Subject: A cabinet that dries and weighs water samples by itself

Hello,

We are a young company that supplies water-testing laboratories. To find the dissolved solids in a sample, their staff dry it in a dish, cool it, weigh it, and repeat this until the mass stays the same. We want a floor-standing automatic dissolved solids analyzer that does the whole routine overnight without anyone there. We expect to sell about 20 a year, built to order. The first ones are promised to laboratories this year, and we'll learn from them, so changes must stay easy.

One batch is 24 dishes. The laboratories use their own glass crystallising dishes, 90 x 50 mm and 80 g. The diameters we measured run from 89 to 91.5 mm. Each holds 100 ml. Drying goes up to 180 °C. The residue mustn't take up moisture while it cools. Dried dishes are to be read to 0.1 mg, and repeat weighings of an unchanged dish should agree within 0.5 mg. The first dish should be weighed within 90 minutes of the heat going off.

The machine stands in a bay 1.3 m wide and gets there through doors 1.1 m wide and 2.1 m high. It may weigh 400 kg. The bay has 220 V, 50 Hz, single phase, for a load of 2.75 kW, and compressed air at 0.5 MPa in 6 mm tube.

Staff want to see the dishes while it works. Opening it must stop all movement within reach, and no hot dish may be within reach. Nothing may drop in a power cut. Half a litre of spilt sample must stay out of the works.

This is a premium instrument: a result people trust matters more than the last saving, but price is still compared. Our builder has machining, sheet metal, welding, printing and assembly in house, and the usual suppliers for castings, mouldings, extrusions, springs, gears, rubber and finishing.

Regards

---

**Where 24 dishes, an oven and a balance can stand**

The brief puts a 180 °C oven and a 0.1 mg balance in one cabinet. Most of the layout comes from keeping them apart.

I start with the dishes. At a pitch of 105 mm, 24 in one ring need a radius of 402 mm, so a carousel of about 900 mm, and the balance has no room. Three tiers of eight need only a 274 mm circle. The dishes then reach 185 mm from the axis at worst, and the rack passes through a 376 mm mouth.

The oven could stand beside the carousel. Its lagged box is 570 mm wide, the carousel's disc 404 and the balance about 216. With two 80 mm posts that makes 1350 mm, too wide for the bay. A fork would also have to carry 24 hot dishes out and back in each round. So I put the oven above the chamber and lift the whole rack into it. The oven's mouth is then at its bottom, so hot air tends to stay in. The price is height: drives below, chamber in the middle, oven on top, 1820 mm in all.

**Shutting the mouth from both sides**

With the rack up, the disc under it closes the mouth on a hollow silicone seal, squeezed by 3 mm at a stroke of 306 mm. With the rack down, a loose lid lies on a seal inside the oven. The rising rack picks it up and carries it 281 mm on two ground rods. A sliding shutter would need one more drive next to the heat.

Disc and lid each carry 25 mm of microporous board. At 155 K over the room, the mouth's 0.111 m² would pass 0.025 x 0.111 x 155 / 0.025 = 17 W, but the disc's board thins outside 236 mm to about 4 mm at the mouth's edge, which makes it about 31 W. The 20 mm board under the oven passes 0.025 x 0.129 x 155 / 0.02 = 25 W. Standoffs, shaft and lamp bring my estimate to 95 W, against a 150 W thermoelectric cooler in the back wall.

The rack mustn't come down hot. With the heater off, an extractor draws filtered room air through the shut oven until the probe reads 45 °C. I estimate 35 to 40 minutes. The rack holds about 5.4 kJ/K, so the last 20 K leave 108 kJ, or 12 minutes of the cooler's rating. Dried air, 20 l/min through a membrane dryer, is meant to keep the chamber dry.

**One arm from seat to pan**

A straight slide would need a long slot in the chamber's floor. A swinging fork needs one round hole. Its rod stands 234 mm from the carousel's axis. With a reach of 148 mm, its circle cuts the seat circle about 20° off the radius, so it enters a seat without a radial slide. From seat to pan it swings 163°, past the door.

The fork goes in under the tier, rises through the open seat and lifts the dish over its pins. Its head has 3 mm of room all round in the seat. On the pan the dish stands on a pedestal 38 mm wide, which the fork's 44 mm slot clears. Three tapered pins per seat enclose 93 mm, so every dish from 89 to 91.5 mm fits.

**Drives**

Elevator and fork lift stand back to back on one aluminium column under the floor and share most pieces. Each has a 1.2 N m closed-loop stepper and a ball screw of 4 mm lead. At half the holding torque that gives 2π x 0.9 x 0.6 / 0.004 = 848 N, and I rate it at 700. Rack, carriage, samples and lid stay under 30 kg, or 294 N, and the disc's seal adds about 40 N. The fork lift needs less than 150 N. Its motor is too large, but the spares are common. A ball screw runs back under load, so both motors have power-off brakes.

The rack's weight hangs 78 mm in front of the ball screw and 55 mm to one side of it. At 294 N that is 23 and 16 N m, or about 370 and 260 N on each of two guide blocks 62 mm apart, a light load for a 15 mm rail.

The carousel sits on an 18:1 hollow rotary table with a crossed roller bearing: 0.6 x 18 x 0.9 = 9.7 N m. To reach 30°/s in 0.2 s, the rack's 0.2 kg m² needs 0.5 N m plus seal friction. The fork swings by a 5:1 belt, which gives 0.25 x 5 x 0.9 = 1.1 N m. Bringing fork and dish to 45°/s in 0.2 s takes about 0.04 N m, plus seal friction. The 20 mm rod stands 495 mm clear of its bearings, and its bending under 0.3 kg on the fork lowers the dish by only 0.02 mm.

Only three shafts pass through the floor, each in a PTFE bush with a lip seal. Carousel and fork bushes can shift by 1 mm each way and are screwed down once their shafts have centred them, so they don't fight the rails.

**Keeping the balance quiet**

The balance stands on four posts that pass through the floor without touching it. Under them are a 60 mm granite slab, four rubber mounts and a stand on the frame's bearers. A twin-rod air cylinder lowers a glass bell over the pan. Its ring stops about 3 mm above the balance. Oven fan, cooler and purge stop for each weighing.

The pedestal weighs 60 g and a dish 80 g, so a dried dish takes 140 g of the balance's 220 g. A full one would make 240 g. The machine therefore weighs only dried dishes.

**How it is made**

At 20 a year, with changes expected, I avoid moulds and castings. The frame is slotted 6063 profile, sawn and screwed. Floor, walls, oven and rack are 304 sheet, laser cut and folded where needed, and the oven is TIG welded. Lift parts are milled 6061, hubs and bushes turned. The two skins under disc and lid are spun, since a cone in 0.76 mm sheet holds the board without a seam. The door's members are sawn from an extruded section round a double-glazed pane.

Drives, guides, balance, screens, controls, insulation and all seals but the oven roof's gasket are bought. Cables to the two carriages hang in energy chains. The oven's cables run in a duct on one rear post, most of the upper front panel's in a duct on the other.

The frame goes together first, then balance stand and electrical plate. Both lifts are built at the bench, hung under the floor and lowered in as one. Rack, balance, door and walls follow, then the oven on its ceiling. Later, the oven's roof unscrews with heater, fan and baffle on it, and the tiers come out one by one through the door.

**Check against the brief**

- **Batch and dishes:** met, 3 x 8 = 24, for all the measured diameters.
- **180 °C:** to be tested. Boiling off 2.4 kg of water takes about 6.2 MJ, so at least 52 minutes of the 2 kW heater. Evenness over the tiers is unproven.
- **Whole routine overnight:** to be tested. The number of rounds depends on the samples.
- **Dry cooling:** missed down to 45 °C, then to be tested. Only the chamber's air is dried; down to 45 °C the extractor cools the dishes with plain room air, which a residue that draws water may not stand. The extractor must instead send dried air round a closed loop through a heat exchanger, and the cooling time be worked out anew.
- **0.1 mg reading:** met by the balance. **Repeats within 0.5 mg:** to be tested. The stand shares the frame with the drives, and the gap under the bell lets some air in.
- **First weighing within 90 minutes:** to be tested. The figures above add up to 47 to 52, if the cooler gives its full rating, but they hold for room air drawn through the oven, not for the closed loop.
- **Bay and doors:** met. It is 1825 mm high over the screw heads, up to 1200 wide with the casters turned outward, and 935 deep from door lever to pressure gauge, so it goes through the doors sideways.
- **400 kg:** to be weighed. The sum by groups gives 315 kg, a fuller tally nearer 360.
- **Supply:** not shown for the 2.75 kW. Heater 2000 W, two fans 70 W and the 24 V supply at about 670 W make 2.74 kW, but the last figure guesses at an efficiency, and a heater may draw 5% over its rating, here 100 W. It must be ordered without any plus tolerance, and the whole load measured. Air is used at 0.5 MPa; the regulator's inlet is G1/4, too wide for the 6 mm tube, so a push-in fitting is screwed into it.
- **View:** met in the chamber, through 776 x 304 mm of clear glass; missed during drying, since the oven has no window. It needs a heat-proof one behind the upper panel's, where the port for test thermometers must make way, and the heat loss has to be worked out.
- **Opening it:** missed. The door switch cuts drives and heater, and the rack comes down only when the probe reads 45 °C, but the probe measures air, not glass. The door has no lock, and carousel and fork have no brake, so both may coast a little and can then be turned by hand. The door needs a spring-closed lock that opens only at standstill and after a wait long enough for the glass, to be found by measuring it. Only 16 mm lie between door frame and chamber wall, so the lock's place has to be worked out too.
- **Power cut:** not shown for the lifts, missed for the bell. The elevator's 294 N and its seal's 40 N turn its screw back with at most 334 x 0.004 / (2π) = 0.21 N m, the fork lift's load with less. The brakes' holding torque isn't specified yet and must be ordered well above that. The bell hangs on air trapped by a closed-centre valve, and its creep is to be tested. Trapped air leaks, so a spring-applied lock must clamp the bell's rod, lengthened to give it room under the floor. The rod passes the cylinder's mount with only 3 mm to spare, so mount and cylinder have to be laid out anew for it.
- **Half a litre spilt:** to be tested. On a level floor it stands 1.7 mm deep, and the lowest collar is 4.5 mm high. What lands on the plate round the shafts, though, meets a cable's hole and eight sunk screws. A plain grommet would stand only 2 mm high there, so this one has a sleeve of 8 mm, and silicone covers the screws.
- **Price:** not costed.
- **First machines this year:** not shown. Delivery times and the work still open have to be put into a schedule.

**Damp air, a blind oven and an unlocked door**

The model that follows still lacks four things: the closed loop of dried air, the oven's window, the door's lock and the lock on the bell's rod. All four hold up its release, even the window, which can't well be cut into a finished oven.

design.py (build123d, millimetres) builds the pieces and their assembly, and ends with product, the parts list, where each made piece names the folder of its shop programs. Part 1 of 6:

FILE: design.py
"""Automatic constant-weight dissolved solids analyzer.

A carousel of 24 glass dishes rises into an oven, which dries and then airs them, and comes down to settle. A fork on a
lifting, swinging rod sets each dish on a balance, and a glass bell comes down over it for the reading.
x runs to the right from the cabinet's middle, y back from its front face, z up from the floor.
"""

from collections import namedtuple
from math import acos, asin, cos, degrees, hypot, pi, radians, sin, sqrt, tan

from build123d import *


# Stock sheet and plate
SPUN_T, COVER_T, SKIN, PANEL_T, PLATE_T, HEAVY_T, STAND_T, BRACKET_T = 0.76, 1.21, 1.52, 1.9, 3.04, 4.76, 6.35, 9.53
PITCH = {3: 0.5, 4: 0.7, 5: 0.8, 6: 1, 8: 1.25, 12: 1.75}
CORE = {3: 2.5, 4: 3.3, 5: 4.2, 6: 5, 8: 6.8, 12: 10.2}
CLEAR = {3: 3.4, 4: 4.5, 5: 5.5, 6: 6.6, 8: 9}
CLINCH = {3: (4.2, 6.3, 1.5), 4: (5.4, 7.9, 2), 5: (6.4, 8.7, 2), 6: (8.7, 11, 4)}  # self-clinching nuts: hole, body, height
LEAD_IN, SHAFT_LEAD_IN = 0.5, 0.3

# Frame of slot-8 profiles, 40 mm module
WIDTH, HEIGHT = 1140, 1820
DEPTH = 800
CELL, POST, CASTER_H = 40, 80, 120
SLOT = [(4.1, 0), (4.1, 4.5), (10, 4.5), (10, 7.2), (5, 12.2)]  # half width, depth
SLOT_LIP, PROFILE_WALL, KEY_HOLE, END_THREAD = 4.5, 2, 15, 22
SPAN, SIDE_SPAN, BEARER_L = WIDTH - 2 * POST, DEPTH - 2 * POST, WIDTH - 2 * CELL
BASE_Z, SILL_Z, LINTEL_Z, TOP_Z = 163, 672, 1222, HEIGHT - CELL  # middles of the rails
DECK_Z = 695
BEARER_Y = (210, 540)
RAIL_CORES = [LINTEL_Z] + [z + s * CELL / 2 for z in (BASE_Z, SILL_Z, TOP_Z) for s in (-1, 1)]
BRACKET_WALL, BRACKET_HOLE = 5, 22

# Panels: the opening's width, lower and upper edge, and the screws from its middle
PANEL_SEAT, PANEL_GAP, SCREW_INSET = 3, 1, 10
LOWER = (SPAN, BASE_Z + CELL, SILL_Z - CELL)
MIDDLE = (SPAN, SILL_Z + CELL, LINTEL_Z - CELL / 2)
UPPER = (SPAN, LINTEL_Z + CELL / 2, TOP_Z - CELL)
SIDE_LOWER = (SIDE_SPAN, BASE_Z + CELL, DECK_Z - CELL)
SIDE_UPPER = (SIDE_SPAN, DECK_Z + CELL, TOP_Z - CELL)
FRONT_SCREW_X = (-390, -133, 133, 390)
REAR_SCREW_X, SIDE_SCREW_X = (-390, 0, 390), (-220, 220)
COVER = (WIDTH - 10, DEPTH - 10)
COVER_SCREWS = [(x, s * (DEPTH - CELL) / 2) for x in REAR_SCREW_X for s in (-1, 1)]
MAINS_INLET, CABINET_FAN_AT = (390, 730), (330, 400)  # x, y in the base and in the top cover
CASE_FAN, CASE_FAN_T, CASE_FAN_HOLES = 120, 25, 105  # 120 mm case fan
VENTS_HIGH, VENTS_LOW = 70, -120  # over the middle of a rear panel

# The air service stands outside, on a fixed plate beside the rear lower panel; each unit at x, z with its height
SERVICE, SERVICE_SCREW_X = (200, *LOWER[1:]), (-60, 60)
REAR_LOWER, REAR_LOWER_SCREW_X = (SPAN - SERVICE[0], *LOWER[1:]), (-330, 0, 330)
SERVICE_X, REAR_LOWER_X = -REAR_LOWER[0] / 2, SERVICE[0] / 2
AIR_UNITS = {"Filter regulator": ((-420, 520), 130), "Drain bottle": ((-420, 330), 110), "Air dryer": ((-350, 480), 170), "Flow meter": ((-310, 520), 80)}
AIR_UNIONS, AIR_PORT, AIR_TEE = [(-390, 440), (-310, 600)], 32, (-30, 20)  # for the shield and the purge; the ports stand so far off the plate
AIR_INLET = (50, AIR_TEE[1], AIR_PORT)  # on the filter regulator

# Controls on the front, each at x, z
WINDOW_AT, WINDOW, WINDOW_PANE = (-135, 1377), (295, 222), (400, 260, 3)
WINDOW_SCREWS = [(x, s * y) for x, y in ((-187, 108), (0, 118), (187, 108)) for s in (-1, 1)]
SCREEN_X = 263
COMPUTER = (1579, 370, 280, 296, 212, 55)  # z, bezel, display, depth
TOUCH_PANEL = (1345, 206, 140, 152, 84, 36)
BEZEL_LAP, BEZEL_T, CLAMP_Z = 8, 7, 18
START_AT, RUN_AT, HEAT_AT, STOP_AT = [(SCREEN_X + s * 157, z) for s in (-1, 1) for z in (1384, 1310)]
ISOLATOR_AT, BUTTON_HOLE = (413, 569), 22.3  # IEC 60947-5-1, 22 mm

# Door
DOOR_Z, DOOR_H = (MIDDLE[1] + MIDDLE[2]) / 2, MIDDLE[2] - MIDDLE[1]
JAMB_W, HEAD_W, CASING_D, CASING_WALL = 35, 25, 50, 2
JAMB_SCREWS, HEAD_SCREWS, CASING_KEY_HOLE = (-190, -95, 95, 190), (-330, 0, 330), 11
SASH_W, SASH_H, SASH_FRONT, SASH_BACK = 932, 460, -15, 45
SASH_WALL, SCREW_WEB = 2.5, 7
SASH_OUTLINE = [(0, -15), (53, -15), (56, -11), (63, -11), (78, -2), (78, 2), (62, 2), (62, 26), (78, 26), (78, 29), (62, 29), (62, 45), (16, 45), (16, -3), (0, -3)]
SASH_VOIDS = [[(SCREW_WEB, -12.5), (16, -12.5), (16, -5.5), (SCREW_WEB, -5.5)],
              [(18.5, SASH_FRONT + SCREW_WEB), (35, SASH_FRONT + SCREW_WEB), (35, -12.5), (52, -12.5), (55, -8.5), (59.5, -8.5), (59.5, 18), (18.5, 18)],
              [(18.5, 20.5), (59.5, 20.5), (59.5, 42.5), (18.5, 42.5)]]
KEY_LEG, KEY_SCREW = 110, (39, 90)
PANE, PANE_Y = (SASH_W - 132, SASH_H - 132, 20), 4
TAPE_T, DOOR_SEAL_T = 3, 5  # sponge and hollow profile, squeezed to 2 and 3
HINGE_X, HINGE_Y, HINGE_L, HINGE_RISE = -474, -20, 86, 95
LEAF_X, LEAF_SCREW, FLAP_Y, FLAP_SCREW = -484.5, 30, -9, 12
HANDLE_X, ROSE_SCREW = 440, 43
CAM_L, CAM_W, CAM_FLAT, CAM_SLANT, CAM_RAMP = 46, 18, 5, 63, 10
KEEP_W, KEEP_H, KEEP_T, KEEP_SCREW = 30, 100, 3, 44

# Chamber
FLOOR_Z = DECK_Z + CELL + HEAVY_T
CHAMBER_W, CHAMBER_FRONT, CHAMBER_BACK = 800, 66, 590
CHAMBER_H = 415
CEILING_Z = FLOOR_Z + CHAMBER_H
LINER_W, LINER_FRONT, FLOOR_BACK, CEILING_BACK, WALL_FLANGE = SPAN - 2, 51, 620, 690, 26
STRIP_T, STRIP_GAP, POST_STRIP_W, HEAD_STRIP_W = 5, 3.5, 20, 12  # sponge between the liner and the front posts and door frame
SEALED_W, CEILING_FRONT, CEILING_FLANGE, SEAM = SPAN - 2 * STRIP_GAP, CASING_D + STRIP_GAP, 40, 0.5
WALL_SCREW_Y, BACK_SCREW_X, FLANGE_HOLE = (130, 480), (-410, 130, 380), 16
LINER_SCREWS = [(s * (CHAMBER_W / 2 + FLANGE_HOLE), y) for s in (-1, 1) for y in WALL_SCREW_Y] + [(x, CHAMBER_BACK + FLANGE_HOLE) for x in BACK_SCREW_X]
FLOOR_SCREWS = [(s * 455, y) for s in (-1, 1) for y in BEARER_Y]
FLOOR_OPENING = (-165, 108, 258, 410)
THRESHOLD_W, THRESHOLD_FRONT, THRESHOLD_H, THRESHOLD_STRIP = SPAN - 2 * JAMB_W - 2, 47, 12, (4, 4)  # it begins behind the sash
THRESHOLD_SCREWS = [(x, 56) for x in (-380, 0, 380)]
POST_COLLAR, POST_SPIGOT_L, SLEEVE_H = (30, 34, 40, 4.5), 12, 12  # the collar's bore, spigot, flange and height
PROBE_AT, PURGE_AT, VENT_AT, COOLER_AT = (330, 1080), (-350, 1080), (370, 1030), (120, 1050)  # x, z
COOLER_FLANGE, COOLER_SINK, COOLER_HOLES = (300, 152, 4), (230, 122), [(a * 140, b * 60) for a in (-1, 1) for b in (-1, 1)]
COOLER_DEPTH, COOLER_DUCT = 79, 150
COOLER_DUCT_L = DEPTH - PANEL_SEAT - STRIP_GAP - CHAMBER_BACK - SKIN - COOLER_DEPTH
DISH_SENSOR_AT, DOOR_SWITCH_AT = (153, 1115), (435, 1080)  # y, z and x, z
LAMP_X, LAMP_Y, LAMP_L = 350, 330, 360
LAMP_CABLE_AT, BALANCE_CABLE_AT, GROMMET, SMALL_GROMMET = (LAMP_X, 555), (290, 450), 14, 8

# Mechanism plate and what stands on it
CAROUSEL_AT, ROD_AT = (-137, 365), (88, 301)
DECK, DECK_T = (-218, 120, 240, 585), 12
DECK_SCREWS = [(-198, 330), (-198, 490), (100, 490), (40, 249)]
HOME_AT, HOME_SCREWS, HOME_LEAD_AT = (-178, 265), [(-178, 282), (-178, 294)], (-150, 285)
HOME_SLEEVE_H = 8  # keeps spilt sample out of the lead's hole, and leaves room for the lead's bends
Bush = namedtuple("Bush", "bore spigot flange height screw play shift")  # the seal has the spigot's diameter; play on the shaft, shift in the plate
SHAFT_BUSH = Bush(30, 40, 60, 15, 4, 0.5, 2)  # these two are centred by their shafts, then screwed down
ROD_BUSH = Bush(20, 28, 48, 5, 3, 0.5, 2)
SHIELD_BUSH = Bush(15, 23, 44, 5, 3, 0.2, 0.4)
BUSH_SPIGOT, SPIGOT_PLAY = 12, 0.1

# The two lifts, back to back on one column: x out from its face, y from the rail to the screw, z up from its foot
COLUMN_T, COLUMN_W, COLUMN_H = 25, 140, 488
COLUMN_AT, COLUMN_Z = [(a + b) / 2 for a, b in zip(CAROUSEL_AT, ROD_AT)], FLOOR_Z - COLUMN_H
SHAFT_X, RAIL_Y = ROD_AT[0] - COLUMN_AT[0] - COLUMN_T / 2, ROD_AT[1] - COLUMN_AT[1]
SCREW_AT, SCREW_LEAD = (22, 55), 4
RAIL_W, RAIL_L, RAIL_HOLES = 15, 460, [20 + 60 * k for k in range(8)]  # 15 mm profile rail
BLOCK_W, BLOCK_H, BLOCK_Z, BLOCK_HOLES = 34, 28, (31.5, 93.5), 26
FIXED_Z, FLOATING_Z, SUPPORT_HOLES, FIXED_ROWS, SUPPORT_TOP, SUPPORT_SEAT = 63.5, 477, 46, 13, 10.5, 5.5  # BK10 and BF10
UPRIGHT_T, UPRIGHT_W, UPRIGHT_H, UPRIGHT_LIP, SHELF_T = 25, 40, 125, 4, 12
END_SCREWS = [(BLOCK_H + UPRIGHT_T / 2 + s * 6, 0) for s in (-1, 1)]
DOWEL, END_DOWELS = 4, [(BLOCK_H + UPRIGHT_T / 2, s * 13) for s in (-1, 1)]
DOWEL_SLIP = DOWEL + 0.03  # the holes that slide over an upright's two dowels
RAIL_SCREWS = [(0, z) for z in RAIL_HOLES]
RAIL_DOWELS, DOWEL_SUNK = [(-(RAIL_W + DOWEL) / 2, RAIL_SCREWS[k][1]) for k in (0, -1)], 12.5  # the rail's datum edge lies against them
NUT_SCREWS = [(SCREW_AT[0] + a * 16 * sin(radians(30)), SCREW_AT[1] + b * 16 * cos(radians(30))) for a in (-1, 1) for b in (-1, 1)]  # SFU1204
HANGER, HANGER_H, HANGER_ROWS = 40, 25, (6.5, 18.5)
HANGER_SCREWS = [(x, s * 13) for x in (10, 30) for s in (-1, 1)]
LOWEST, HIGHEST, LIFT_STROKE, LIFT_ABOVE = 3, 313, 260, 5
OVERTRAVEL, TRIP = 3, 1.5  # from the elevator's working ends to its stops, and from each limit switch to its stop
STOP_Y, STOP_D, STOP_BOLT_AT, STOP_BOLT_RISE = 27, 11, (12, 92), 12
UPPER_STOP_Z = HIGHEST + UPRIGHT_H + SHELF_T + STOP_BOLT_RISE + STOP_D / 2
DOG_Y, DOG_X, DOG_Z, DOG_H, DOG_SCREWS, DOG_SHIFT = -28, (8.5, 52), (35, 90), 18, (34, 46), 3
SWITCH_Y, SWITCH_HOLES = DOG_Y - SKIN / 2, 14
MOTOR_57, MOTOR_42 = (57, 47.14, 38.1), (42, 31, 22)  # NEMA 23 and 17: flange, hole square, pilot
FOOT_SCREWS = [(0, -60), (0, 0), (0, 60)]
TABLE, TABLE_HOLES, TABLE_H, TABLE_BODY, TABLE_MOTOR_X, TABLE_NECK, TABLE_RATIO = 85, 72, 45, 32, 40, 20, 18
BELT_PITCH, PULLEY_TEETH, BELT_CENTRES, BELT_W, BELT_DROP = 3, (80, 16), 78, 9, 14.5  # HTD 3M, 312 long
BELT_TAKE_UP, SWING_MOTOR_HOLE, SWING_MOTOR_TURN = 2, 27, 135  # so turned, the motor's screws lie clear of the belt
CARTRIDGE_D, CARTRIDGE_FLANGE, CARTRIDGE_PCD, CARTRIDGE_H, BEARING = 50, 70, 60, 28, (20, 42, 12)  # 6004
SWING_SWITCH_Z, PULLEY_SCREW_DROP, COLLAR_D, COLLAR_BOSS, COLLAR_H = 56, 29.5, 36, 5, 12
SWING, SWING_STOP_R, SWING_STOP_Z = (-75, 105), 45, 25
FLAG_R, FLAG_SECTOR, FLAG_PCD, FLAG_LUG_W, FLAG_LUG_R = 37.5, 110, 28, 10, 47  # the sector passes 1.5 off the swing switch

# Each lift's energy chain hangs in a loop behind its shaft, from the electrical plate to a carrier on the shelf
CHAIN_W, CHAIN_H, CHAIN_WALL, CHAIN_END_L, CHAIN_SCREWS = 30, 20, 3, 34, [(s * 5.5, 20) for s in (-1, 1)]
CHAIN_X, CHAIN_Z, CHAIN_L = (CAROUSEL_AT[0], ROD_AT[0]), 436, 360
CARRIER_Y, CARRIER_FOOT, CARRIER_RISE = CAROUSEL_AT[1] + TABLE / 2 + 3, (-31, 46, 16), 41
CARRIER_SCREWS, CARRIER_TIE = (-23, 23), 40

# Carousel
SHAFT_D, SHAFT_L, FLAT, FLAT_W = 30, 529, 1, 10
HUB_D, HUB_H, HUB_FLANGE, HUB_FLANGE_T, HUB_PCD, HUB_FLOOR, HUB_SPIGOT, HUB_SCREW_Z = 44, 42, 70, 8, 56, 4, 33, 33
TABLE_Z = COLUMN_Z + LOWEST + TABLE_H
DISC_Z, DISC_D = TABLE_Z + SHAFT_L + 2 * HUB_FLOOR, 404
SEATS, SEAT_R, SEAT_TURN = 8, 137, 5
HUB_TURN = SEAT_TURN - 90  # the set screws face the door
SEAT_IN, SEAT_OUT, SEAT_MOUTH, SEAT_PINS = 37, 54, (-32, 62), (-40, 70, 195)  # the fork's arm passes the shorter horn
PIN_D, PIN_HOLE, PIN_HEAD, PIN_TIP, PIN_STRAIGHT, PIN_H, PIN_SOCKET = 4, 3.98, 6, 1.5, 4, 9, 6
DISH_D, DISH_H, DISH_PLAY = 90, 50, 3
PIN_R = (DISH_D + DISH_PLAY + PIN_HEAD) / 2
SPACER_R, SPACERS = 60, (25, 90, 90, 80)  # the topmost pick up the lid
TIER_Z = [DISC_Z + (k + 1) * PLATE_T + sum(SPACERS[:k]) for k in (1, 2, 3)]
MOUTH_D, MOUTH_HOLE, MOUTH_SEAL, MOUTH_SEAL_T = 376, 382, (384, 400), 7
DISC_SEAL, DISC_SEAL_T, DISC_SQUEEZE = (384, 402), 12, 3
ELEVATOR_SHUT = CEILING_Z - DISC_SEAL_T + DISC_SQUEEZE - DISC_Z - PLATE_T
ELEVATOR_RANGE = [-OVERTRAVEL, ELEVATOR_SHUT + OVERTRAVEL]
TRAVEL = {-1: [LOWEST + end for end in ELEVATOR_RANGE], 1: [HIGHEST - LIFT_STROKE, HIGHEST]}  # the carriage on each face of the column, on its two stops

# Disc and lid each carry an insulating pad in a spun skin, given by its inside diameters
Lagging = namedtuple("Lagging", "rim bottom centre")
DISC_LAGGING, LID_LAGGING = Lagging(396, 236, HUB_D + 2), Lagging(362, 348, 0)
LAGGING_T, LAGGING_EDGE, LAGGING_PLAY, RIM_GAP, SPUN_R, HOME_HOLE = 25, 5, 3, 1, 4, 12

# Fork
ROD_D, ROD_L, ROD_BELOW, FORK_R, FORK_PARK = 20, 555, 36, 148, -90
FORK_T, FORK_HEAD, FORK_SLOT, FORK_ARM, FORK_PCD = STAND_T, 34, 44, 18, 32
FORK_HUB_D, FORK_HUB_H, FORK_HUB_FLOOR, FORK_SPIGOT = 44, 22, 4, 12
PAD_R, PAD_ANGLES, PAD_D, PAD_H, PAD_STEM = 30, (27, 153, 270), 8, 3, 4
LIFT_Z = HIGHEST - LIFT_ABOVE
FORK_Z = COLUMN_Z + LIFT_Z - ROD_BELOW + ROD_L + FORK_HUB_FLOOR

# Balance and draught shield
PAN_AT = (ROD_AT[0] + FORK_R, ROD_AT[1])
BALANCE_FEET = [(s * 70, y) for s in (-1, 1) for y in (-135, 85)]
BALANCE_DECK, PAN_D, PAN_H, PEDESTAL_H, PEDESTAL_D = 62, 90, 76, 28, 38
PEDESTAL_WAIST = (26, 8, 24)  # diameter, from and to under the top
SKIRT_D, SKIRT_T, SKIRT_H, SKIRT_PLAY, PEDESTAL_BORE, PEDESTAL_TOP = 93, 1.5, 3, 0.3, 22, 3
SLAB, SLAB_X, SLAB_Y, DAMPER_H = (200, 300, 60), 10, -21, 20  # off the pan, away from the swing's flag
DAMPERS = [(a * 70, b * 115) for a in (-1, 1) for b in (-1, 1)]
LEG_L, LEG_Y, STAND_SCREW_X, BALANCE_POST_L, FOOT_RECESS = 350, (-20, 90), 60, 97, 2
SHIELD_Y, SHIELD_STROKE, SHIELD_ROD_D, SHIELD_ROD_L, SHIELD_ROD_Z = 500, 170, 15, 260, 719
RING_D, RING_BORE, RING_T, RING_ARM, RING_SOCKET, BELL_D, BELL_H, BELL_SEAT = 160, 134, 14, 24, 3, 148, 108, 5
TENON, TENON_L, ROD_FOOT_T, ROD_FOOT_HOLES = 12, 3.5, 10, 20
ROD_FOOT_Z = SHIELD_ROD_Z + RING_SOCKET - ROD_FOOT_T
CYLINDER_L, CYLINDER_T, CYLINDER_HOLES, CYLINDER_PLATE = 225, 21, (-20, -200), 8
CYLINDER_Z = ROD_FOOT_Z - CYLINDER_PLATE - SHIELD_STROKE - 1
CYLINDER_MOUNT_SCREWS = [(a * 37, DECK_Z + b * CELL / 2) for a in (-1, 1) for b in (-1, 1)]

# Oven, about the carousel's axis
OVEN, OVEN_H, OVEN_FLOOR, OVEN_RIM, BREAK_T, WOOL_T = 450, 405, 494, 486, 20, 60
GASKET_T, GASKET_SQUEEZE = 2, 0.3
OVEN_Z = CEILING_Z + PLATE_T + BREAK_T + SKIN
RIM_Z = OVEN_Z + OVEN_H
ROOF_Z = RIM_Z + PLATE_T + GASKET_T - GASKET_SQUEEZE
HOOD, HOOD_H = OVEN + 2 * WOOL_T, ROOF_Z + WOOL_T - CEILING_Z
LINER_H, LINER_D, LINER_SEAL_T = BREAK_T + PLATE_T, MOUTH_D + 2 * SKIN, 2  # the sponge round its foot is squeezed to 1.5
OVEN_SCREWS = [(a * 238, b * 200) for a in (-1, 1) for b in (-1, 1)]
ROOF_SCREWS = [(a * x, b * y) for x, y in ((235.5, 120), (120, 235.5)) for a in (-1, 1) for b in (-1, 1)]
SLIDING_HOLE, SOCKET_HOLE, DRIVER_HOLE, OVEN_SPACER_D = 7, 26, 12, 10  # room for the hot floor to grow, for a socket spanner and for a hex key
FAN_PCD, FAN_GAP, BAFFLE_PCD, HEATER_R, HEATER_LEGS = 110, 15, 260, 100, (75, 105)
INLET_D, INLET_L, INLET_DROP = 40, 83, 16
AIR_GUIDE_R, AIR_GUIDE_H, AIR_GUIDE_ANGLES, AIR_SLOT, AIR_SLOT_RISE = 215, 347, (45, 135), (80, 6), (20, 60)  # slots beside and over each tier's dishes
PT100_AT, PT100_L, THERMOSTAT_AT, THERMOSTAT_L, ROOF_EARTH = (0, 213), 300, (-170, 40), 100, (-130, 130)
EXHAUST_AT, EXHAUST_D, EXHAUST_L, OUTLET_X, OUTLET_H = (165, 165), 60, 85, 100, 115  # the extractor's outlet stands beside its inlet
INTAKE_AT, INTAKE_L, INTAKE_DROP = (-165, -165), 152, 64
LID_D, LID_SQUEEZE, LID_PCD, LID_EAR = 404, 1.5, 220, 22
LID_GUIDE_D, LID_GUIDE_L, LID_GUIDES = 10, AIR_GUIDE_H, [(s * 211, 0) for s in (-1, 1)]
LID_BUSH, LID_BUSH_L, LID_BUSH_END = (11, 15, 19), 36, 3  # bore, shank and body; so much of its length lies under the lid
CIRCLIP, CIRCLIP_GROOVE = (14.3, 19, 1), 1.1  # DIN 471 for a shaft of 15
LID_Z = OVEN_Z + MOUTH_SEAL_T - LID_SQUEEZE
LID_RISE = TIER_Z[-1] + SPACERS[-1] + ELEVATOR_RANGE[1] - (LID_Z - LAGGING_T - SPUN_T)
PORT_X, PORT_Z, PORT_D, PORT_L, TUBE_WALL = -172, 1420, 50, 56, 1.5
PORT_COVER_D, PORT_COVER_T, PORT_SPIGOT, PORT_PCD, PORT_SCREW_RISE = 76, 5, 1.5, 62, 50
BUNG_D, BUNG_L, BUNG_IN = (44, 48), 30, 22  # its large end lies so far behind the hood's face

# Electrical plate, facing the rear; each unit at x, z with its width, height and depth
BOARD_Y, BOARD_X, BOARD_Z = BEARER_Y[1] + CELL / 2, (-440, 440), (170, 690)
BOARD_SCREWS = [(s * 410, z) for s in (-1, 1) for z in (BASE_Z + CELL / 2, DECK_Z - CELL / 2)]
BOARD_WINDOWS = [(-65, 499, 350, 44), (-280, 499, 40, 44)]
DIN_Z, DIN_L, DIN_SCREWS = 575, 760, (-365, 0, 365)  # EN 60715, 35 x 7.5
DIN_UNITS = {"Breaker": (330, 36, 82, 70), "Contactor": (270, 45, 78, 84), "Terminal strip": (170, 120, 56, 44), "Converter": (96, 17.5, 90, 55), "Safety relay": (70, 23, 99, 112),
             "Temperature module": (30, 45, 90, 76), "PLC": (-115, 220, 90, 80), "Fan relay": (-245, 16, 78, 74), "Fan fuse": (-266, 18, 78, 70), "Cooler relay": (-288, 16, 78, 74),
             "Extractor relay": (-310, 16, 78, 74)}
LUG_UNITS = {"Stepper driver": ([(x, 340) for x in (-215, -165, -70, -20)], 34, 104, 76), "Power supply": ([(125, 330)], 127, 230, 41),
             "Solid-state relay": ([(240, 360)], 50, 80, 78), "Mains filter": ([(330, 380)], 50, 70, 32), "Shield valve": ([(-280, 360)], 20, 130, 36), "Purge valve": ([(-340, 360)], 24, 40, 56)}
LUG, EARTH_AT, CEILING_EARTH, FRAME_EARTH_X = 7, (400, 380), (-460, 670), 180
PANEL_EARTHS = {"Upper panel": (460, 1690), "Lower panel": (460, 470)}
DUCT, DUCT_Z, DUCT_L, DUCT_SCREWS = 40, 760, 880, (100, 800)

X, Y, Z = Vector(1, 0, 0), Vector(0, 1, 0), Vector(0, 0, 1)
ON, UNDER, CUT = (Align.CENTER, Align.CENTER, Align.MIN), (Align.CENTER, Align.CENTER, Align.MAX), Mode.SUBTRACT


def polar(r, angle, about=(0, 0)):
    return about[0] + r * cos(radians(angle)), about[1] + r * sin(radians(angle))


def circle_of(count, pcd, start=0, about=(0, 0)):
    return [polar(pcd / 2, start + k * 360 / count, about) for k in range(count)]


def square_of(side, about=(0, 0)):
    return [(about[0] + a * side / 2, about[1] + b * side / 2) for a in (-1, 1) for b in (-1, 1)]


def shifted(points, by):
    return [(x + by[0], y + by[1]) for x, y in points]


def raised(points, z):
    return [(x, y, z) for x, y in points]


def facing(way, points):
    """Places at the points whose z looks that way."""
    return [Location(Plane(origin=p, z_dir=way)) for p in points]


def block(x0, x1, y0, y1, z0, z1, mode=Mode.ADD):
    with Locations((x0, y0, z0)):
        Box(x1 - x0, y1 - y0, z1 - z0, align=Align.MIN, mode=mode)


def bosses(points, d, height, way=Z):
    with Locations(*facing(way, points)):
        Cylinder(d / 2, height, align=ON)


def holes(points, d, depth, way=Z):
    """Flat-bottomed holes into a face that looks that way."""
    with Locations(*facing(way, points)):
        Cylinder(d / 2, depth, align=UNDER, mode=CUT)


def blind_threads(points, d, depth, way=Z):
    """Tapped holes, their core drilled three pitches deeper."""
    holes(points, d, depth, way)
    holes(points, CORE[d], depth + 3 * PITCH[d], way)


def countersinks(points, d, depth, way=Z):
    """Holes for ISO 10642 screws."""
    holes(points, CLEAR[d], depth, way)
    with Locations(*facing(way, points)):
        Cone(d / 2, 1.12 * d, 0.62 * d, align=UNDER, mode=CUT)


def cutouts(points, d):
    with Locations(*points):
        Circle(d / 2, mode=CUT)


def grille(at):
    """Cuts the slots for a case fan into a sketch; they are too narrow for a finger."""
    for y in range(-50, 51, 10):
        with Locations((at[0], at[1] + y)):
            SlotOverall(round(2 * sqrt((CASE_FAN / 2 - 2) ** 2 - y * y)), 7, mode=CUT)


def half_section(points):
    """The sketch to revolve about z, from (radius, z) corners."""
    with BuildSketch(Plane.XZ) as section:
        Polygon(*points, align=None)
    return section.sketch


def flange(corner, out, length, height, t):
    """Folds a flange up from a sheet that lies on z = 0 and ends 2 t short of the corner; inside radius t."""
    with BuildSketch(Plane(origin=corner, x_dir=out, z_dir=out.cross(Z))) as section:
        with BuildLine():
            CenterArc((-2 * t, 2 * t), 2 * t, -90, 90)
            Polyline((0, 2 * t), (0, height), (-t, height), (-t, 2 * t))
            CenterArc((-2 * t, 2 * t), t, -90, 90)
            Line((-2 * t, 0), (-2 * t, t))
        make_face()
    extrude(section.sketch, amount=length / 2, both=True)


def middle(opening):
    return (opening[1] + opening[2]) / 2


def panel_screws(opening, along, up=()):
    """Screws along the lower and upper edge, and up both sides."""
    w, h = opening[0] / 2 - SCREW_INSET, (opening[2] - opening[1]) / 2 - SCREW_INSET
    return [(x, s * h) for x in along for s in (-1, 1)] + [(s * w, y) for y in up for s in (-1, 1)]


def lug_holes(at, h):
    return [(at[0], at[1] + s * (h / 2 + LUG)) for s in (-1, 1)]


def bush_screws(bush, about=(0, 0)):
    return circle_of(3, (bush.spigot + bush.flange) / 2 + 1, 90, about)


def on_column(side, points):
    """A lift's y and z as points on the column's face, -1 or 1."""
    return [(side * COLUMN_T / 2, side * (RAIL_Y + y), z) for y, z in points]


def stop_places(side):
    """The nut bracket comes down on the first stop; the bolt on its ear goes up to the second."""
    return [(STOP_Y, TRAVEL[side][0] + UPRIGHT_H - STOP_D / 2), (STOP_BOLT_AT[1], UPPER_STOP_Z)]


def switch_heights(side):
    """The edge of each dog breaks its switch's beam a little before the stop."""
    return [end + z + s * (DOG_H / 2 - TRIP) for end, z, s in zip(TRAVEL[side], DOG_Z, (-1, 1))]


UPPER_SCREWS = [(x, y) for x, y in panel_screws(UPPER, FRONT_SCREW_X, (-155, 0, 155)) if x != FRONT_SCREW_X[1] or y > 0]
LOWER_SCREWS = panel_screws(LOWER, FRONT_SCREW_X, (-122, 122))
SEAT_CENTRES = circle_of(SEATS, 2 * SEAT_R)
PIN_PLACES = [polar(PIN_R, k * 360 / SEATS + a, seat) for k, seat in enumerate(SEAT_CENTRES) for a in SEAT_PINS]
SPACER_PLACES = circle_of(4, 2 * SPACER_R, 180 / SEATS)
SWING_MOTOR_SCREWS = circle_of(4, hypot(MOTOR_42[1], MOTOR_42[1]), SWING_MOTOR_TURN + 45, (SHAFT_X, BELT_CENTRES))
PAD_PLACES = [polar(PAD_R, a, (FORK_R, 0)) for a in PAD_ANGLES]
HOME_MARK = polar(hypot(HOME_AT[0] - CAROUSEL_AT[0], HOME_AT[1] - CAROUSEL_AT[1]), 247.5)
FLAG_SCREWS = circle_of(3, FLAG_PCD, 60)
SWING_STOPS = [polar(SWING_STOP_R, s * ((SWING[1] - SWING[0]) / 2 + degrees(asin((FLAG_LUG_W + STOP_D) / 2 / SWING_STOP_R))), (SHAFT_X, 0)) for s in (-1, 1)]
FAN_POSTS, BAFFLE_POSTS, LID_POSTS = circle_of(3, FAN_PCD, 30), circle_of(3, BAFFLE_PCD, 30), circle_of(3, LID_PCD, 30)
HEATER_PLACES = [polar(HEATER_R, a) for a in HEATER_LEGS]
LAMP_STUDS = [(LAMP_X, LAMP_Y + s * (LAMP_L / 2 + LUG)) for s in (-1, 1)]
BOARD_NUTS = [(x, DIN_Z) for x in DIN_SCREWS] + [hole for places, _, h, _ in LUG_UNITS.values() for at in places for hole in lug_holes(at, h)]
CHAIN_NUTS = [hole for x in CHAIN_X for hole in shifted(CHAIN_SCREWS, (x, CHAIN_Z))]
SERVICE_NUTS = [hole for at, h in AIR_UNITS.values() for hole in lug_holes(at, h)]
LID_GUIDE_FLATS = [LID_GUIDE_L - FLAT_W]
COLUMN_SIDES = [Rot(0, 0, turn) * Pos(COLUMN_T / 2, RAIL_Y) for turn in (180, 0)]  # carousel, fork


def on_both_sides(points):
    """Points of one lift, and of the other, in the column's own x and y."""
    return [tuple((side * Pos(x, y)).position)[:2] for side in COLUMN_SIDES for x, y in points]


# ---------------------------------------------------------------- frame and panels

def profile_section(across, up, smooth=()):
    """A profile of across x up cells. The faces at the angles in smooth have their slots skinned over."""
    w, h = across * CELL, up * CELL
    with BuildSketch() as section:
        RectangleRounded(w, h, 2)
        for angle, reach, cells in ((0, w / 2, up), (90, h / 2, across), (180, w / 2, up), (270, h / 2, across)):
            half = [(SLOT[2][0], PROFILE_WALL), *SLOT[3:]] if angle in smooth else SLOT
            slot = [(reach - depth, s * side) for s in (1, -1) for side, depth in half[::s]]
            for k in range(cells):
                with Locations(Rot(0, 0, angle) * Pos(0, (k - (cells - 1) / 2) * CELL)):
                    Polygon(*slot, align=None, mode=CUT)
        with GridLocations(w - 10, h - 10, 2, 2):
            Rectangle(6, 6, mode=CUT)
        with GridLocations(CELL, CELL, across, up):
            Circle(CORE[8] / 2, mode=CUT)
        if (across, up) == (1, 2):
            half = [(18, 8), (12, 8), (7.8, 12.2), (-7.8, 12.2), (-12, 8), (-18, 8)]
            Polygon(*half, *[(-x, -y) for x, y in half], align=None, mode=CUT)
        if (across, up) == (2, 2):
            half = [(38, 8), (32, 8), (27.8, 12.2), (13.9, 12.2), (9.5, 7.8)]
            with PolarLocations(0, 4):
                Polygon(*half, *[(x, -y) for x, y in half[::-1]], align=None, mode=CUT)
            Circle(CORE[12] / 2, mode=CUT)
    return section.sketch


def make_post(side):
    """side -1: front left and rear right; 1: the other two. Key holes lead to the rails' screws."""
    with BuildPart() as post:
        extrude(profile_section(2, 2, (270, 90 - 90 * side)), amount=HEIGHT - CASTER_H)
        holes([(side * POST / 2, -CELL / 2, z - CASTER_H) for z in RAIL_CORES], KEY_HOLE, POST - SLOT[3][1], side * X)
        holes([(0, 0, 0)], 12, END_THREAD, -Z)
    return post.part


def make_rail(up, length, smooth=(180,)):
    """A rail, bearer or leg with both ends tapped."""
    with BuildPart() as rail:
        extrude(profile_section(1, up, smooth), amount=length)
        cores = [(0, (k - (up - 1) / 2) * CELL) for k in range(up)]
        holes(raised(cores, 0), 8, END_THREAD, -Z)
        holes(raised(cores, length), 8, END_THREAD)
    return rail.part


def make_side_rail(bearers):
    with BuildPart() as rail:
        extrude(profile_section(1, 2, (180,)), amount=SIDE_SPAN)
        if bearers:
            holes([(-CELL / 2, s * CELL / 2, y - POST) for y in BEARER_Y for s in (-1, 1)], KEY_HOLE, CELL - SLOT[3][1], -X)
    return rail.part


def panel_blank(opening, screws):
    RectangleRounded(opening[0] - 2 * PANEL_GAP, opening[2] - opening[1] - 2 * PANEL_GAP, 2)
    cutouts(screws, CLEAR[5])


def make_upper_panel():
    with BuildPart() as panel:
        with BuildSketch():
            panel_blank(UPPER, UPPER_SCREWS)
            with Locations((0, -middle(UPPER))):
                with Locations(WINDOW_AT):
                    RectangleRounded(*WINDOW, 18, mode=CUT)
                    cutouts(WINDOW_SCREWS, CLEAR[3])
                for z, w, h, *_ in (COMPUTER, TOUCH_PANEL):
                    with Locations((SCREEN_X, z)):
                        RectangleRounded(w - 2 * BEZEL_LAP + 1, h - 2 * BEZEL_LAP + 1, 1, mode=CUT)
                cutouts([START_AT, RUN_AT, HEAT_AT, STOP_AT], BUTTON_HOLE)
        extrude(amount=SKIN)
    return panel.part


def make_lower_panel():
    with BuildPart() as panel:
        with BuildSketch():
            panel_blank(LOWER, LOWER_SCREWS)
            with Locations((ISOLATOR_AT[0], ISOLATOR_AT[1] - middle(LOWER))):
                Circle(BUTTON_HOLE / 2, mode=CUT)
                with Locations((0, BUTTON_HOLE / 2)):
                    Rectangle(3.2, 3.6, mode=CUT)  # IEC 60947-5-1 key notch
        extrude(amount=SKIN)
    return panel.part


def make_plain_panel(opening, along, up=(), vents=None, cooler=False):
    """vents: the height of their middle over the panel's."""
    with BuildPart() as panel:
        with BuildSketch():
            panel_blank(opening, panel_screws(opening, along, up))
            if vents:
                with Locations((0, vents)), GridLocations(130, 18, 4, 8):
                    SlotOverall(110, 5, mode=CUT)
            if cooler:
                grille((-COOLER_AT[0], COOLER_AT[1] - middle(opening)))
        extrude(amount=COVER_T)
    return panel.part


def make_service_plate():
    """Stays on when the rear panel comes off, so the air is shut off, set and drained from outside."""
    with BuildPart() as plate:
        with BuildSketch():
            panel_blank(SERVICE, panel_screws(SERVICE, SERVICE_SCREW_X))
            for points, d in ((SERVICE_NUTS, CLINCH[4][0]), (AIR_UNIONS, 12.5)):
                cutouts([(SERVICE_X - x, z - middle(SERVICE)) for x, z in points], d)
        extrude(amount=SKIN)
    return plate.part


def make_cover(top):
    """The roof, with the exhaust's hole and the cabinet fan's grille, or the base, cut back round the posts, with the mains inlet."""
    with BuildPart() as cover:
        with BuildSketch():
            RectangleRounded(*COVER, 3)
            cutouts(COVER_SCREWS, CLEAR[5])
            with Locations((0, -DEPTH / 2)):
                if top:
                    cutouts(shifted([(EXHAUST_AT[0] + OUTLET_X, EXHAUST_AT[1])], CAROUSEL_AT), EXHAUST_D + 8)
                    cutouts(square_of(CASE_FAN_HOLES, CABINET_FAN_AT), CLEAR[4])
                    grille(CABINET_FAN_AT)
                else:
                    cutouts([MAINS_INLET], 20.5)
            if not top:
                with GridLocations(WIDTH, DEPTH, 2, 2):
                    RectangleRounded(2 * POST + 4, 2 * POST + 4, 2, mode=CUT)
        extrude(amount=COVER_T)
    return cover.part


def make_window():
    with BuildPart() as window:
        with BuildSketch():
            RectangleRounded(*WINDOW_PANE[:2], 8)
            cutouts(WINDOW_SCREWS, 4)
        extrude(amount=WINDOW_PANE[2])
    return window.part


# ---------------------------------------------------------------- door

def casing_section(width):
    with BuildSketch() as section:
        Rectangle(width, CASING_D, align=Align.MIN)
        offset(amount=-CASING_WALL, mode=CUT)
        if width == JAMB_W:
            Rectangle(11, SCREW_WEB, align=Align.MIN)  # takes the hinges' screws
    return section.sketch


def make_casing(width, length, screws, hinges=False, keep=False):
    """A member of the door's frame: its outer face on x = 0, its front on y = 0, z along it."""
    with BuildPart() as casing:
        extrude(casing_section(width), amount=length / 2, both=True)
        holes([(width, CELL / 2, z) for z in screws], CASING_KEY_HOLE, CASING_WALL, X)
        holes([(0, CELL / 2, z) for z in screws], CLEAR[5], CASING_WALL, -X)
        if hinges:
            holes([(SPAN / 2 + LEAF_X, 0, a * HINGE_RISE + b * LEAF_SCREW) for a in (-1, 1) for b in (-1, 1)], 4, SCREW_WEB, -Y)
        if keep:
            holes([(width - KEEP_W / 2, CASING_D, s * KEEP_SCREW) for s in (-1, 1)], 3, CASING_WALL, Y)
    return casing.part


def sash_section():
    with BuildSketch() as section:
        Polygon(*SASH_OUTLINE, align=None)
        for void in SASH_VOIDS:
            Polygon(*void, align=None, mode=CUT)
    return section.sketch


def make_sash(length, hinges=False, handle=False):
    """A mitred member of the sash: x runs in from its outer edge, z along it."""
    with BuildPart() as member:
        extrude(sash_section(), amount=length / 2, both=True)
        for s in (-1, 1):
            split(bisect_by=Plane(origin=(0, 0, s * length / 2), z_dir=(1, 0, s)), keep=Keep.BOTTOM)
        holes([(KEY_SCREW[0], SASH_BACK, s * (length / 2 - KEY_SCREW[1])) for s in (-1, 1)], CLEAR[5], SASH_WALL, Y)
        if hinges:
            holes([(0, FLAP_Y, a * HINGE_RISE + b * FLAP_SCREW) for a in (-1, 1) for b in (-1, 1)], 4, SCREW_WEB, -X)
        if handle:
            spindle = SASH_W / 2 - HANDLE_X
            holes([(spindle, SASH_FRONT, 0)], 13, SASH_BACK - SASH_FRONT, -Y)
            holes([(spindle, SASH_FRONT, s * ROSE_SCREW) for s in (-1, 1)], 5, SCREW_WEB, -Y)
            holes([(11, SASH_FRONT, s * (length / 2 - 18)) for s in (-1, 1)], 6, SASH_WALL, -Y)  # vents
    return member.part


def make_cam():
    """Turns in behind the keep; a ramp that slants across it draws the door onto its seal."""
    with BuildPart() as cam:
        with BuildSketch():
            with Locations(((CAM_L - CAM_W) / 2, 0)):
                SlotOverall(CAM_L, CAM_W)
            Rectangle(7.2, 7.2, mode=CUT)  # 7 mm square spindle
        extrude(amount=HEAVY_T)
        split(bisect_by=Plane(origin=(*polar(CAM_FLAT, CAM_SLANT), HEAVY_T), z_dir=(*polar(tan(radians(CAM_RAMP)), CAM_SLANT), 1)), keep=Keep.BOTTOM)
    return cam.part


def make_keep():
    """Lies on the back of the jamb, for the cam to slide on."""
    with BuildPart() as keep:
        with BuildSketch():
            RectangleRounded(KEEP_W, KEEP_H, 3)
            cutouts([(0, s * KEEP_SCREW) for s in (-1, 1)], CLEAR[3])
        extrude(amount=KEEP_T)
    return keep.part


# ---------------------------------------------------------------- chamber

def make_floor():
    x0, x1, y0, y1 = FLOOR_OPENING
    shield = (PAN_AT[0], SHIELD_Y)
    with BuildPart() as floor:
        with BuildSketch():
            with Locations((0, (LINER_FRONT + FLOOR_BACK) / 2)):
                RectangleRounded(LINER_W, FLOOR_BACK - LINER_FRONT, 3)
            with Locations(((x0 + x1) / 2, (y0 + y1) / 2)):
                RectangleRounded(x1 - x0, y1 - y0, 5, mode=CUT)
            cutouts(FLOOR_SCREWS, CLEAR[6])
            cutouts(DECK_SCREWS, CLEAR[5])
            cutouts(LINER_SCREWS, 5)
            cutouts(THRESHOLD_SCREWS, 4)
            cutouts(shifted(BALANCE_FEET, PAN_AT), POST_COLLAR[1])
            cutouts([shield], SHIELD_BUSH.spigot + SHIELD_BUSH.shift)
            cutouts(bush_screws(SHIELD_BUSH, shield), SHIELD_BUSH.screw)
            cutouts([BALANCE_CABLE_AT], GROMMET)
        extrude(amount=HEAVY_T)
    return floor.part


def make_threshold():
    """Makes a tray of the floor, and covers the joint between floor and door frame."""
    with BuildPart() as threshold:
        block(-THRESHOLD_W / 2, THRESHOLD_W / 2, THRESHOLD_FRONT, CHAMBER_FRONT - 2 * SKIN, 0, SKIN)
        flange((0, CHAMBER_FRONT, 0), Y, THRESHOLD_W, THRESHOLD_H, SKIN)
        holes(raised(THRESHOLD_SCREWS, SKIN), CLEAR[4], SKIN)
    return threshold.part


def make_post_collar():
    """Stands round a post of the balance and keeps spilt sample out of its hole. Its spigot takes the boot; z = 0 on the floor."""
    bore, spigot, outer, top, c = POST_COLLAR[0] / 2, POST_COLLAR[1] / 2 - 0.1, POST_COLLAR[2] / 2, POST_COLLAR[3], LEAD_IN
    with BuildPart() as collar:
        revolve(half_section([(bore, -POST_SPIGOT_L), (spigot - c, -POST_SPIGOT_L), (spigot, c - POST_SPIGOT_L), (spigot, 0), (outer, 0), (outer, top - c), (outer - c, top), (bore, top)]), Axis.Z)
    return collar.part


def make_side_wall(side):
    """x runs back, y up on the right wall (side 1) and down on the left; the flanges point out of the chamber."""
    bend, front = 2 * SKIN, (SEALED_W - CHAMBER_W) / 2
    mid, level = (CHAMBER_FRONT + CHAMBER_BACK) / 2, FLOOR_Z + CHAMBER_H / 2
    deep, high = CHAMBER_BACK - CHAMBER_FRONT - 2 * bend, CHAMBER_H - 2 * bend
    with BuildPart() as wall:
        with Locations((mid, 0)):
            Box(deep, high, SKIN, align=ON)
        flange((CHAMBER_FRONT, 0, 0), -X, high, front, SKIN)
        block(CHAMBER_FRONT, CHAMBER_FRONT + SKIN, SEAM - CHAMBER_H / 2, CHAMBER_H / 2 - SEAM, bend, front)  # the front flange reaches floor and ceiling
        flange((CHAMBER_BACK, 0, 0), X, high, WALL_FLANGE, SKIN)
        for s in (-1, 1):
            flange((mid, s * CHAMBER_H / 2, 0), s * Y, deep, WALL_FLANGE, SKIN)
            holes([(y, s * CHAMBER_H / 2, FLANGE_HOLE) for y in WALL_SCREW_Y], CLEAR[5], SKIN, s * Y)
        if side > 0:
            holes([(CHAMBER_FRONT, DOOR_SWITCH_AT[1] - level, DOOR_SWITCH_AT[0] - CHAMBER_W / 2)], 12.5, SKIN, -X)
        else:
            holes([(DISH_SENSOR_AT[0], level - DISH_SENSOR_AT[1], SKIN)], 12.5, SKIN)
    return wall.part


def make_back_wall():
    """y runs down; the flanges point to the rear."""
    wide, level = CHAMBER_W + 2 * WALL_FLANGE, FLOOR_Z + CHAMBER_H / 2
    with BuildPart() as wall:
        Box(wide, CHAMBER_H - 4 * SKIN, SKIN, align=ON)
        for s in (-1, 1):
            flange((0, s * CHAMBER_H / 2, 0), s * Y, wide, WALL_FLANGE, SKIN)
            holes([(x, s * CHAMBER_H / 2, FLANGE_HOLE) for x in BACK_SCREW_X], CLEAR[5], SKIN, s * Y)
        holes([(x, level - z, SKIN) for x, z in (PROBE_AT, PURGE_AT)], 12.5, SKIN)
        holes([(VENT_AT[0], level - VENT_AT[1], SKIN)], 20.5, SKIN)
        cooler = (COOLER_AT[0], level - COOLER_AT[1])
        with BuildSketch(), Locations(cooler):
            RectangleRounded(COOLER_SINK[0] + 3, COOLER_SINK[1] + 3, 2)
        extrude(amount=SKIN, mode=CUT)
        holes(raised(shifted(COOLER_HOLES, cooler), SKIN), 5, SKIN)  # self-clinching studs
    return wall.part


def make_ceiling():
    with BuildPart() as ceiling:
        block(-SEALED_W / 2, SEALED_W / 2, CEILING_FRONT + 2 * PLATE_T, CEILING_BACK, 0, PLATE_T)
        flange((0, CEILING_FRONT, 0), -Y, SEALED_W, CEILING_FLANGE, PLATE_T)
        holes([(*CAROUSEL_AT, PLATE_T)], MOUTH_HOLE, PLATE_T)
        holes(raised(shifted(OVEN_SCREWS, CAROUSEL_AT), PLATE_T), SLIDING_HOLE, PLATE_T)
        holes(raised(LINER_SCREWS + LAMP_STUDS + [CEILING_EARTH], PLATE_T), 5, PLATE_T)  # self-clinching studs
        holes([(*LAMP_CABLE_AT, PLATE_T)], GROMMET, PLATE_T)
    return ceiling.part


def make_cooler_duct():
    """Leads the cooler's hot air from its fan to the grille in the rear panel."""
    flat = COOLER_DUCT - 4 * COVER_T
    with BuildPart() as duct:
        Box(flat, flat, COVER_T, align=ON)
        for out in (X, Y, -X, -Y):
            flange(out * COOLER_DUCT / 2, out, flat, COOLER_DUCT_L, COVER_T)
        holes([(0, 0, COVER_T)], CASE_FAN - 4, COVER_T)
        holes(raised(square_of(CASE_FAN_HOLES), COVER_T), CLEAR[4], COVER_T)
    return duct.part

def make_mechanism_plate():
    x0, x1, y0, y1 = DECK
    hangers = raised(shifted(on_both_sides(HANGER_SCREWS), COLUMN_AT), DECK_T)
    with BuildPart() as plate:
        with BuildSketch():
            with Locations(((x0 + x1) / 2, (y0 + y1) / 2)):
                RectangleRounded(x1 - x0, y1 - y0, 12)
        extrude(amount=DECK_T)
        for bush, at in ((SHAFT_BUSH, CAROUSEL_AT), (ROD_BUSH, ROD_AT)):
            holes([(*at, DECK_T)], bush.spigot + bush.shift, DECK_T)
            holes(raised(bush_screws(bush, at), DECK_T), bush.screw, DECK_T)
        holes(hangers, CLEAR[6], DECK_T)
        holes(hangers, 11, 6.5)
        holes(raised(HOME_SCREWS, DECK_T), 4, DECK_T)
        holes([(*HOME_LEAD_AT, DECK_T)], SMALL_GROMMET, DECK_T)
        blind_threads(raised(DECK_SCREWS, 0), 5, 7, -Z)
    return plate.part


def make_bush(size):
    """A guide bush with a seat for its lip seal; z = 0 on the plate."""
    r, seat, rim, height = (size.bore + size.play) / 2, size.spigot / 2, size.flange / 2, size.height
    outer, seal = seat - SPIGOT_PLAY / 2, height - seal_width(size.bore)
    with BuildPart() as bush:
        revolve(half_section([(r, -BUSH_SPIGOT), (outer - LEAD_IN, -BUSH_SPIGOT), (outer, LEAD_IN - BUSH_SPIGOT), (outer, 0), (rim, 0), (rim, height - LEAD_IN),
                              (rim - LEAD_IN, height), (seat + LEAD_IN, height), (seat, height - LEAD_IN), (seat, seal), (r + LEAD_IN, seal), (r, seal - LEAD_IN)]), Axis.Z)
        holes(raised(bush_screws(size), height), size.screw + size.shift, height)
    return bush.part


def make_seal_cap(size):
    """Keeps the seal in its seat, and spreads the screws' load over the bush."""
    with BuildPart() as cap:
        with BuildSketch():
            Circle(size.flange / 2)
            Circle((size.bore + size.shift) / 2 + 1, mode=CUT)
            cutouts(bush_screws(size), CLEAR[size.screw])
        extrude(amount=SKIN)
    return cap.part


def seal_width(bore):
    return 7 if bore > ROD_D else 3


def make_sensor_bracket():
    """The foot lies on z = 0 and runs back; the leg stands on y = 0."""
    with BuildPart() as bracket:
        block(-7, 7, 2 * SKIN, 36, 0, SKIN)
        flange((0, 0, 0), -Y, 14, 50, SKIN)
        holes([(0, y - HOME_AT[1], SKIN) for _, y in HOME_SCREWS], CLEAR[4], SKIN)
        holes([(0, 0, z) for z in (33, 44)], CLEAR[3], SKIN, -Y)
    return bracket.part


# ---------------------------------------------------------------- lifts

def make_column():
    with BuildPart() as column:
        Box(COLUMN_T, COLUMN_W, COLUMN_H, align=ON)
        for s in (-1, 1):
            blind_threads(on_column(s, RAIL_SCREWS), 4, 9, s * X)
            holes(on_column(s, RAIL_DOWELS), DOWEL, DOWEL_SUNK + 0.5, s * X)
            holes(on_column(s, RAIL_DOWELS), DOWEL - 0.2, DOWEL_SUNK + 1.5, s * X)
            blind_threads(on_column(s, [(0, COLUMN_H - HANGER_H + z) for z in HANGER_ROWS]), 6, 17, s * X)
            blind_threads(on_column(s, stop_places(s)), 6, 8.5, s * X)
            blind_threads(on_column(s, [(SWITCH_Y, z + k * SWITCH_HOLES / 2) for z in switch_heights(s) for k in (-1, 1)]), 3, 6, s * X)
            rows = (FIXED_Z - FIXED_ROWS / 2, FIXED_Z + FIXED_ROWS / 2, FLOATING_Z)
            holes(on_column(s, [(SCREW_AT[1] + k * SUPPORT_HOLES / 2, z) for z in rows for k in (-1, 1)]), 6, COLUMN_T, s * X)
        blind_threads(raised(FOOT_SCREWS, 0), 6, 13, -Z)
    return column.part


def make_hanger():
    with BuildPart() as hanger:
        block(0, HANGER, -HANGER / 2, HANGER / 2, 0, HANGER_H)
        blind_threads(raised(HANGER_SCREWS, HANGER_H), 6, 13)
        holes([(HANGER, 0, z) for z in HANGER_ROWS], CLEAR[6], HANGER, X)
    return hanger.part


def make_motor_plate():
    side, square, pilot = MOTOR_57
    motors = on_both_sides([SCREW_AT])
    with BuildPart() as plate:
        with BuildSketch() as outline:
            Rectangle(COLUMN_T, COLUMN_W)
            with Locations(*motors):
                Rectangle(side + 2, side + 2)
            fillet(outline.vertices(), 6)
        extrude(amount=BRACKET_T)
        holes(raised(motors, BRACKET_T), pilot, BRACKET_T)
        holes(raised(on_both_sides(square_of(square, SCREW_AT)), BRACKET_T), 4, BRACKET_T)
        holes(raised(FOOT_SCREWS, BRACKET_T), CLEAR[6], BRACKET_T)
    return plate.part


def make_upright():
    front = BLOCK_H + UPRIGHT_T
    with BuildPart() as upright:
        block(BLOCK_H, front, DOG_Y, UPRIGHT_W / 2, 0, UPRIGHT_H)
        block(BLOCK_H - UPRIGHT_LIP, BLOCK_H, DOG_Y, -BLOCK_W / 2, 0, UPRIGHT_H)  # lies against the blocks' datum faces
        screws = [(front, y, z) for mid in BLOCK_Z for y, z in square_of(BLOCK_HOLES, (0, mid))]
        holes(screws, CLEAR[4], UPRIGHT_T, X)
        holes(screws, 8, 5, X)
        blind_threads([(front, 0, SWING_SWITCH_Z + s * SWITCH_HOLES / 2) for s in (-1, 1)], 3, 6, X)
        blind_threads([(x, DOG_Y, z) for x in DOG_SCREWS for z in DOG_Z], 3, 8, -Y)
        for z, way in ((0, -Z), (UPRIGHT_H, Z)):
            blind_threads(raised(END_SCREWS, z), 6, 15, way)
            holes(raised(END_DOWELS, z), DOWEL, 10, way)
            holes(raised(END_DOWELS, z), DOWEL - 0.2, 11, way)
    return upright.part


def make_switch_dog():
    """Passes through a limit switch's slot. Its own slots set where the switch trips."""
    with BuildPart() as dog:
        with BuildSketch():
            with Locations((sum(DOG_X) / 2, 0)):
                RectangleRounded(DOG_X[1] - DOG_X[0], DOG_H, 1)
            with Locations(*[(x, 0) for x in DOG_SCREWS]):
                SlotCenterToCenter(2 * DOG_SHIFT, CLEAR[3], rotation=90, mode=CUT)
        extrude(amount=SKIN)
    return dog.part


def make_chain_carrier():
    """Stands on a shelf's rear edge and carries the moving end of its energy chain; y = 0 at the shelf's underside."""
    (x0, x1, foot), neck, top = CARRIER_FOOT, CHAIN_W / 2, CARRIER_RISE + CHAIN_END_L
    low, high = (SHELF_T - foot) / 2, (SHELF_T + foot) / 2
    with BuildPart() as carrier:
        with BuildSketch() as outline:
            Polygon((x0, low), (x1, low), (x1, high), (neck, high), (neck, top), (-neck, top), (-neck, high), (x0, high), align=None)
            fillet(outline.vertices(), 5)
            cutouts([(x, SHELF_T / 2) for x in (*CARRIER_SCREWS, CARRIER_TIE)], CLEAR[4])
            cutouts(shifted(CHAIN_SCREWS, (0, CARRIER_RISE)), 4)
        extrude(amount=BRACKET_T)
    return carrier.part


def upright_holes():
    holes(raised(END_SCREWS, SHELF_T), CLEAR[6], SHELF_T)
    holes(raised(END_DOWELS, SHELF_T), DOWEL_SLIP, SHELF_T)
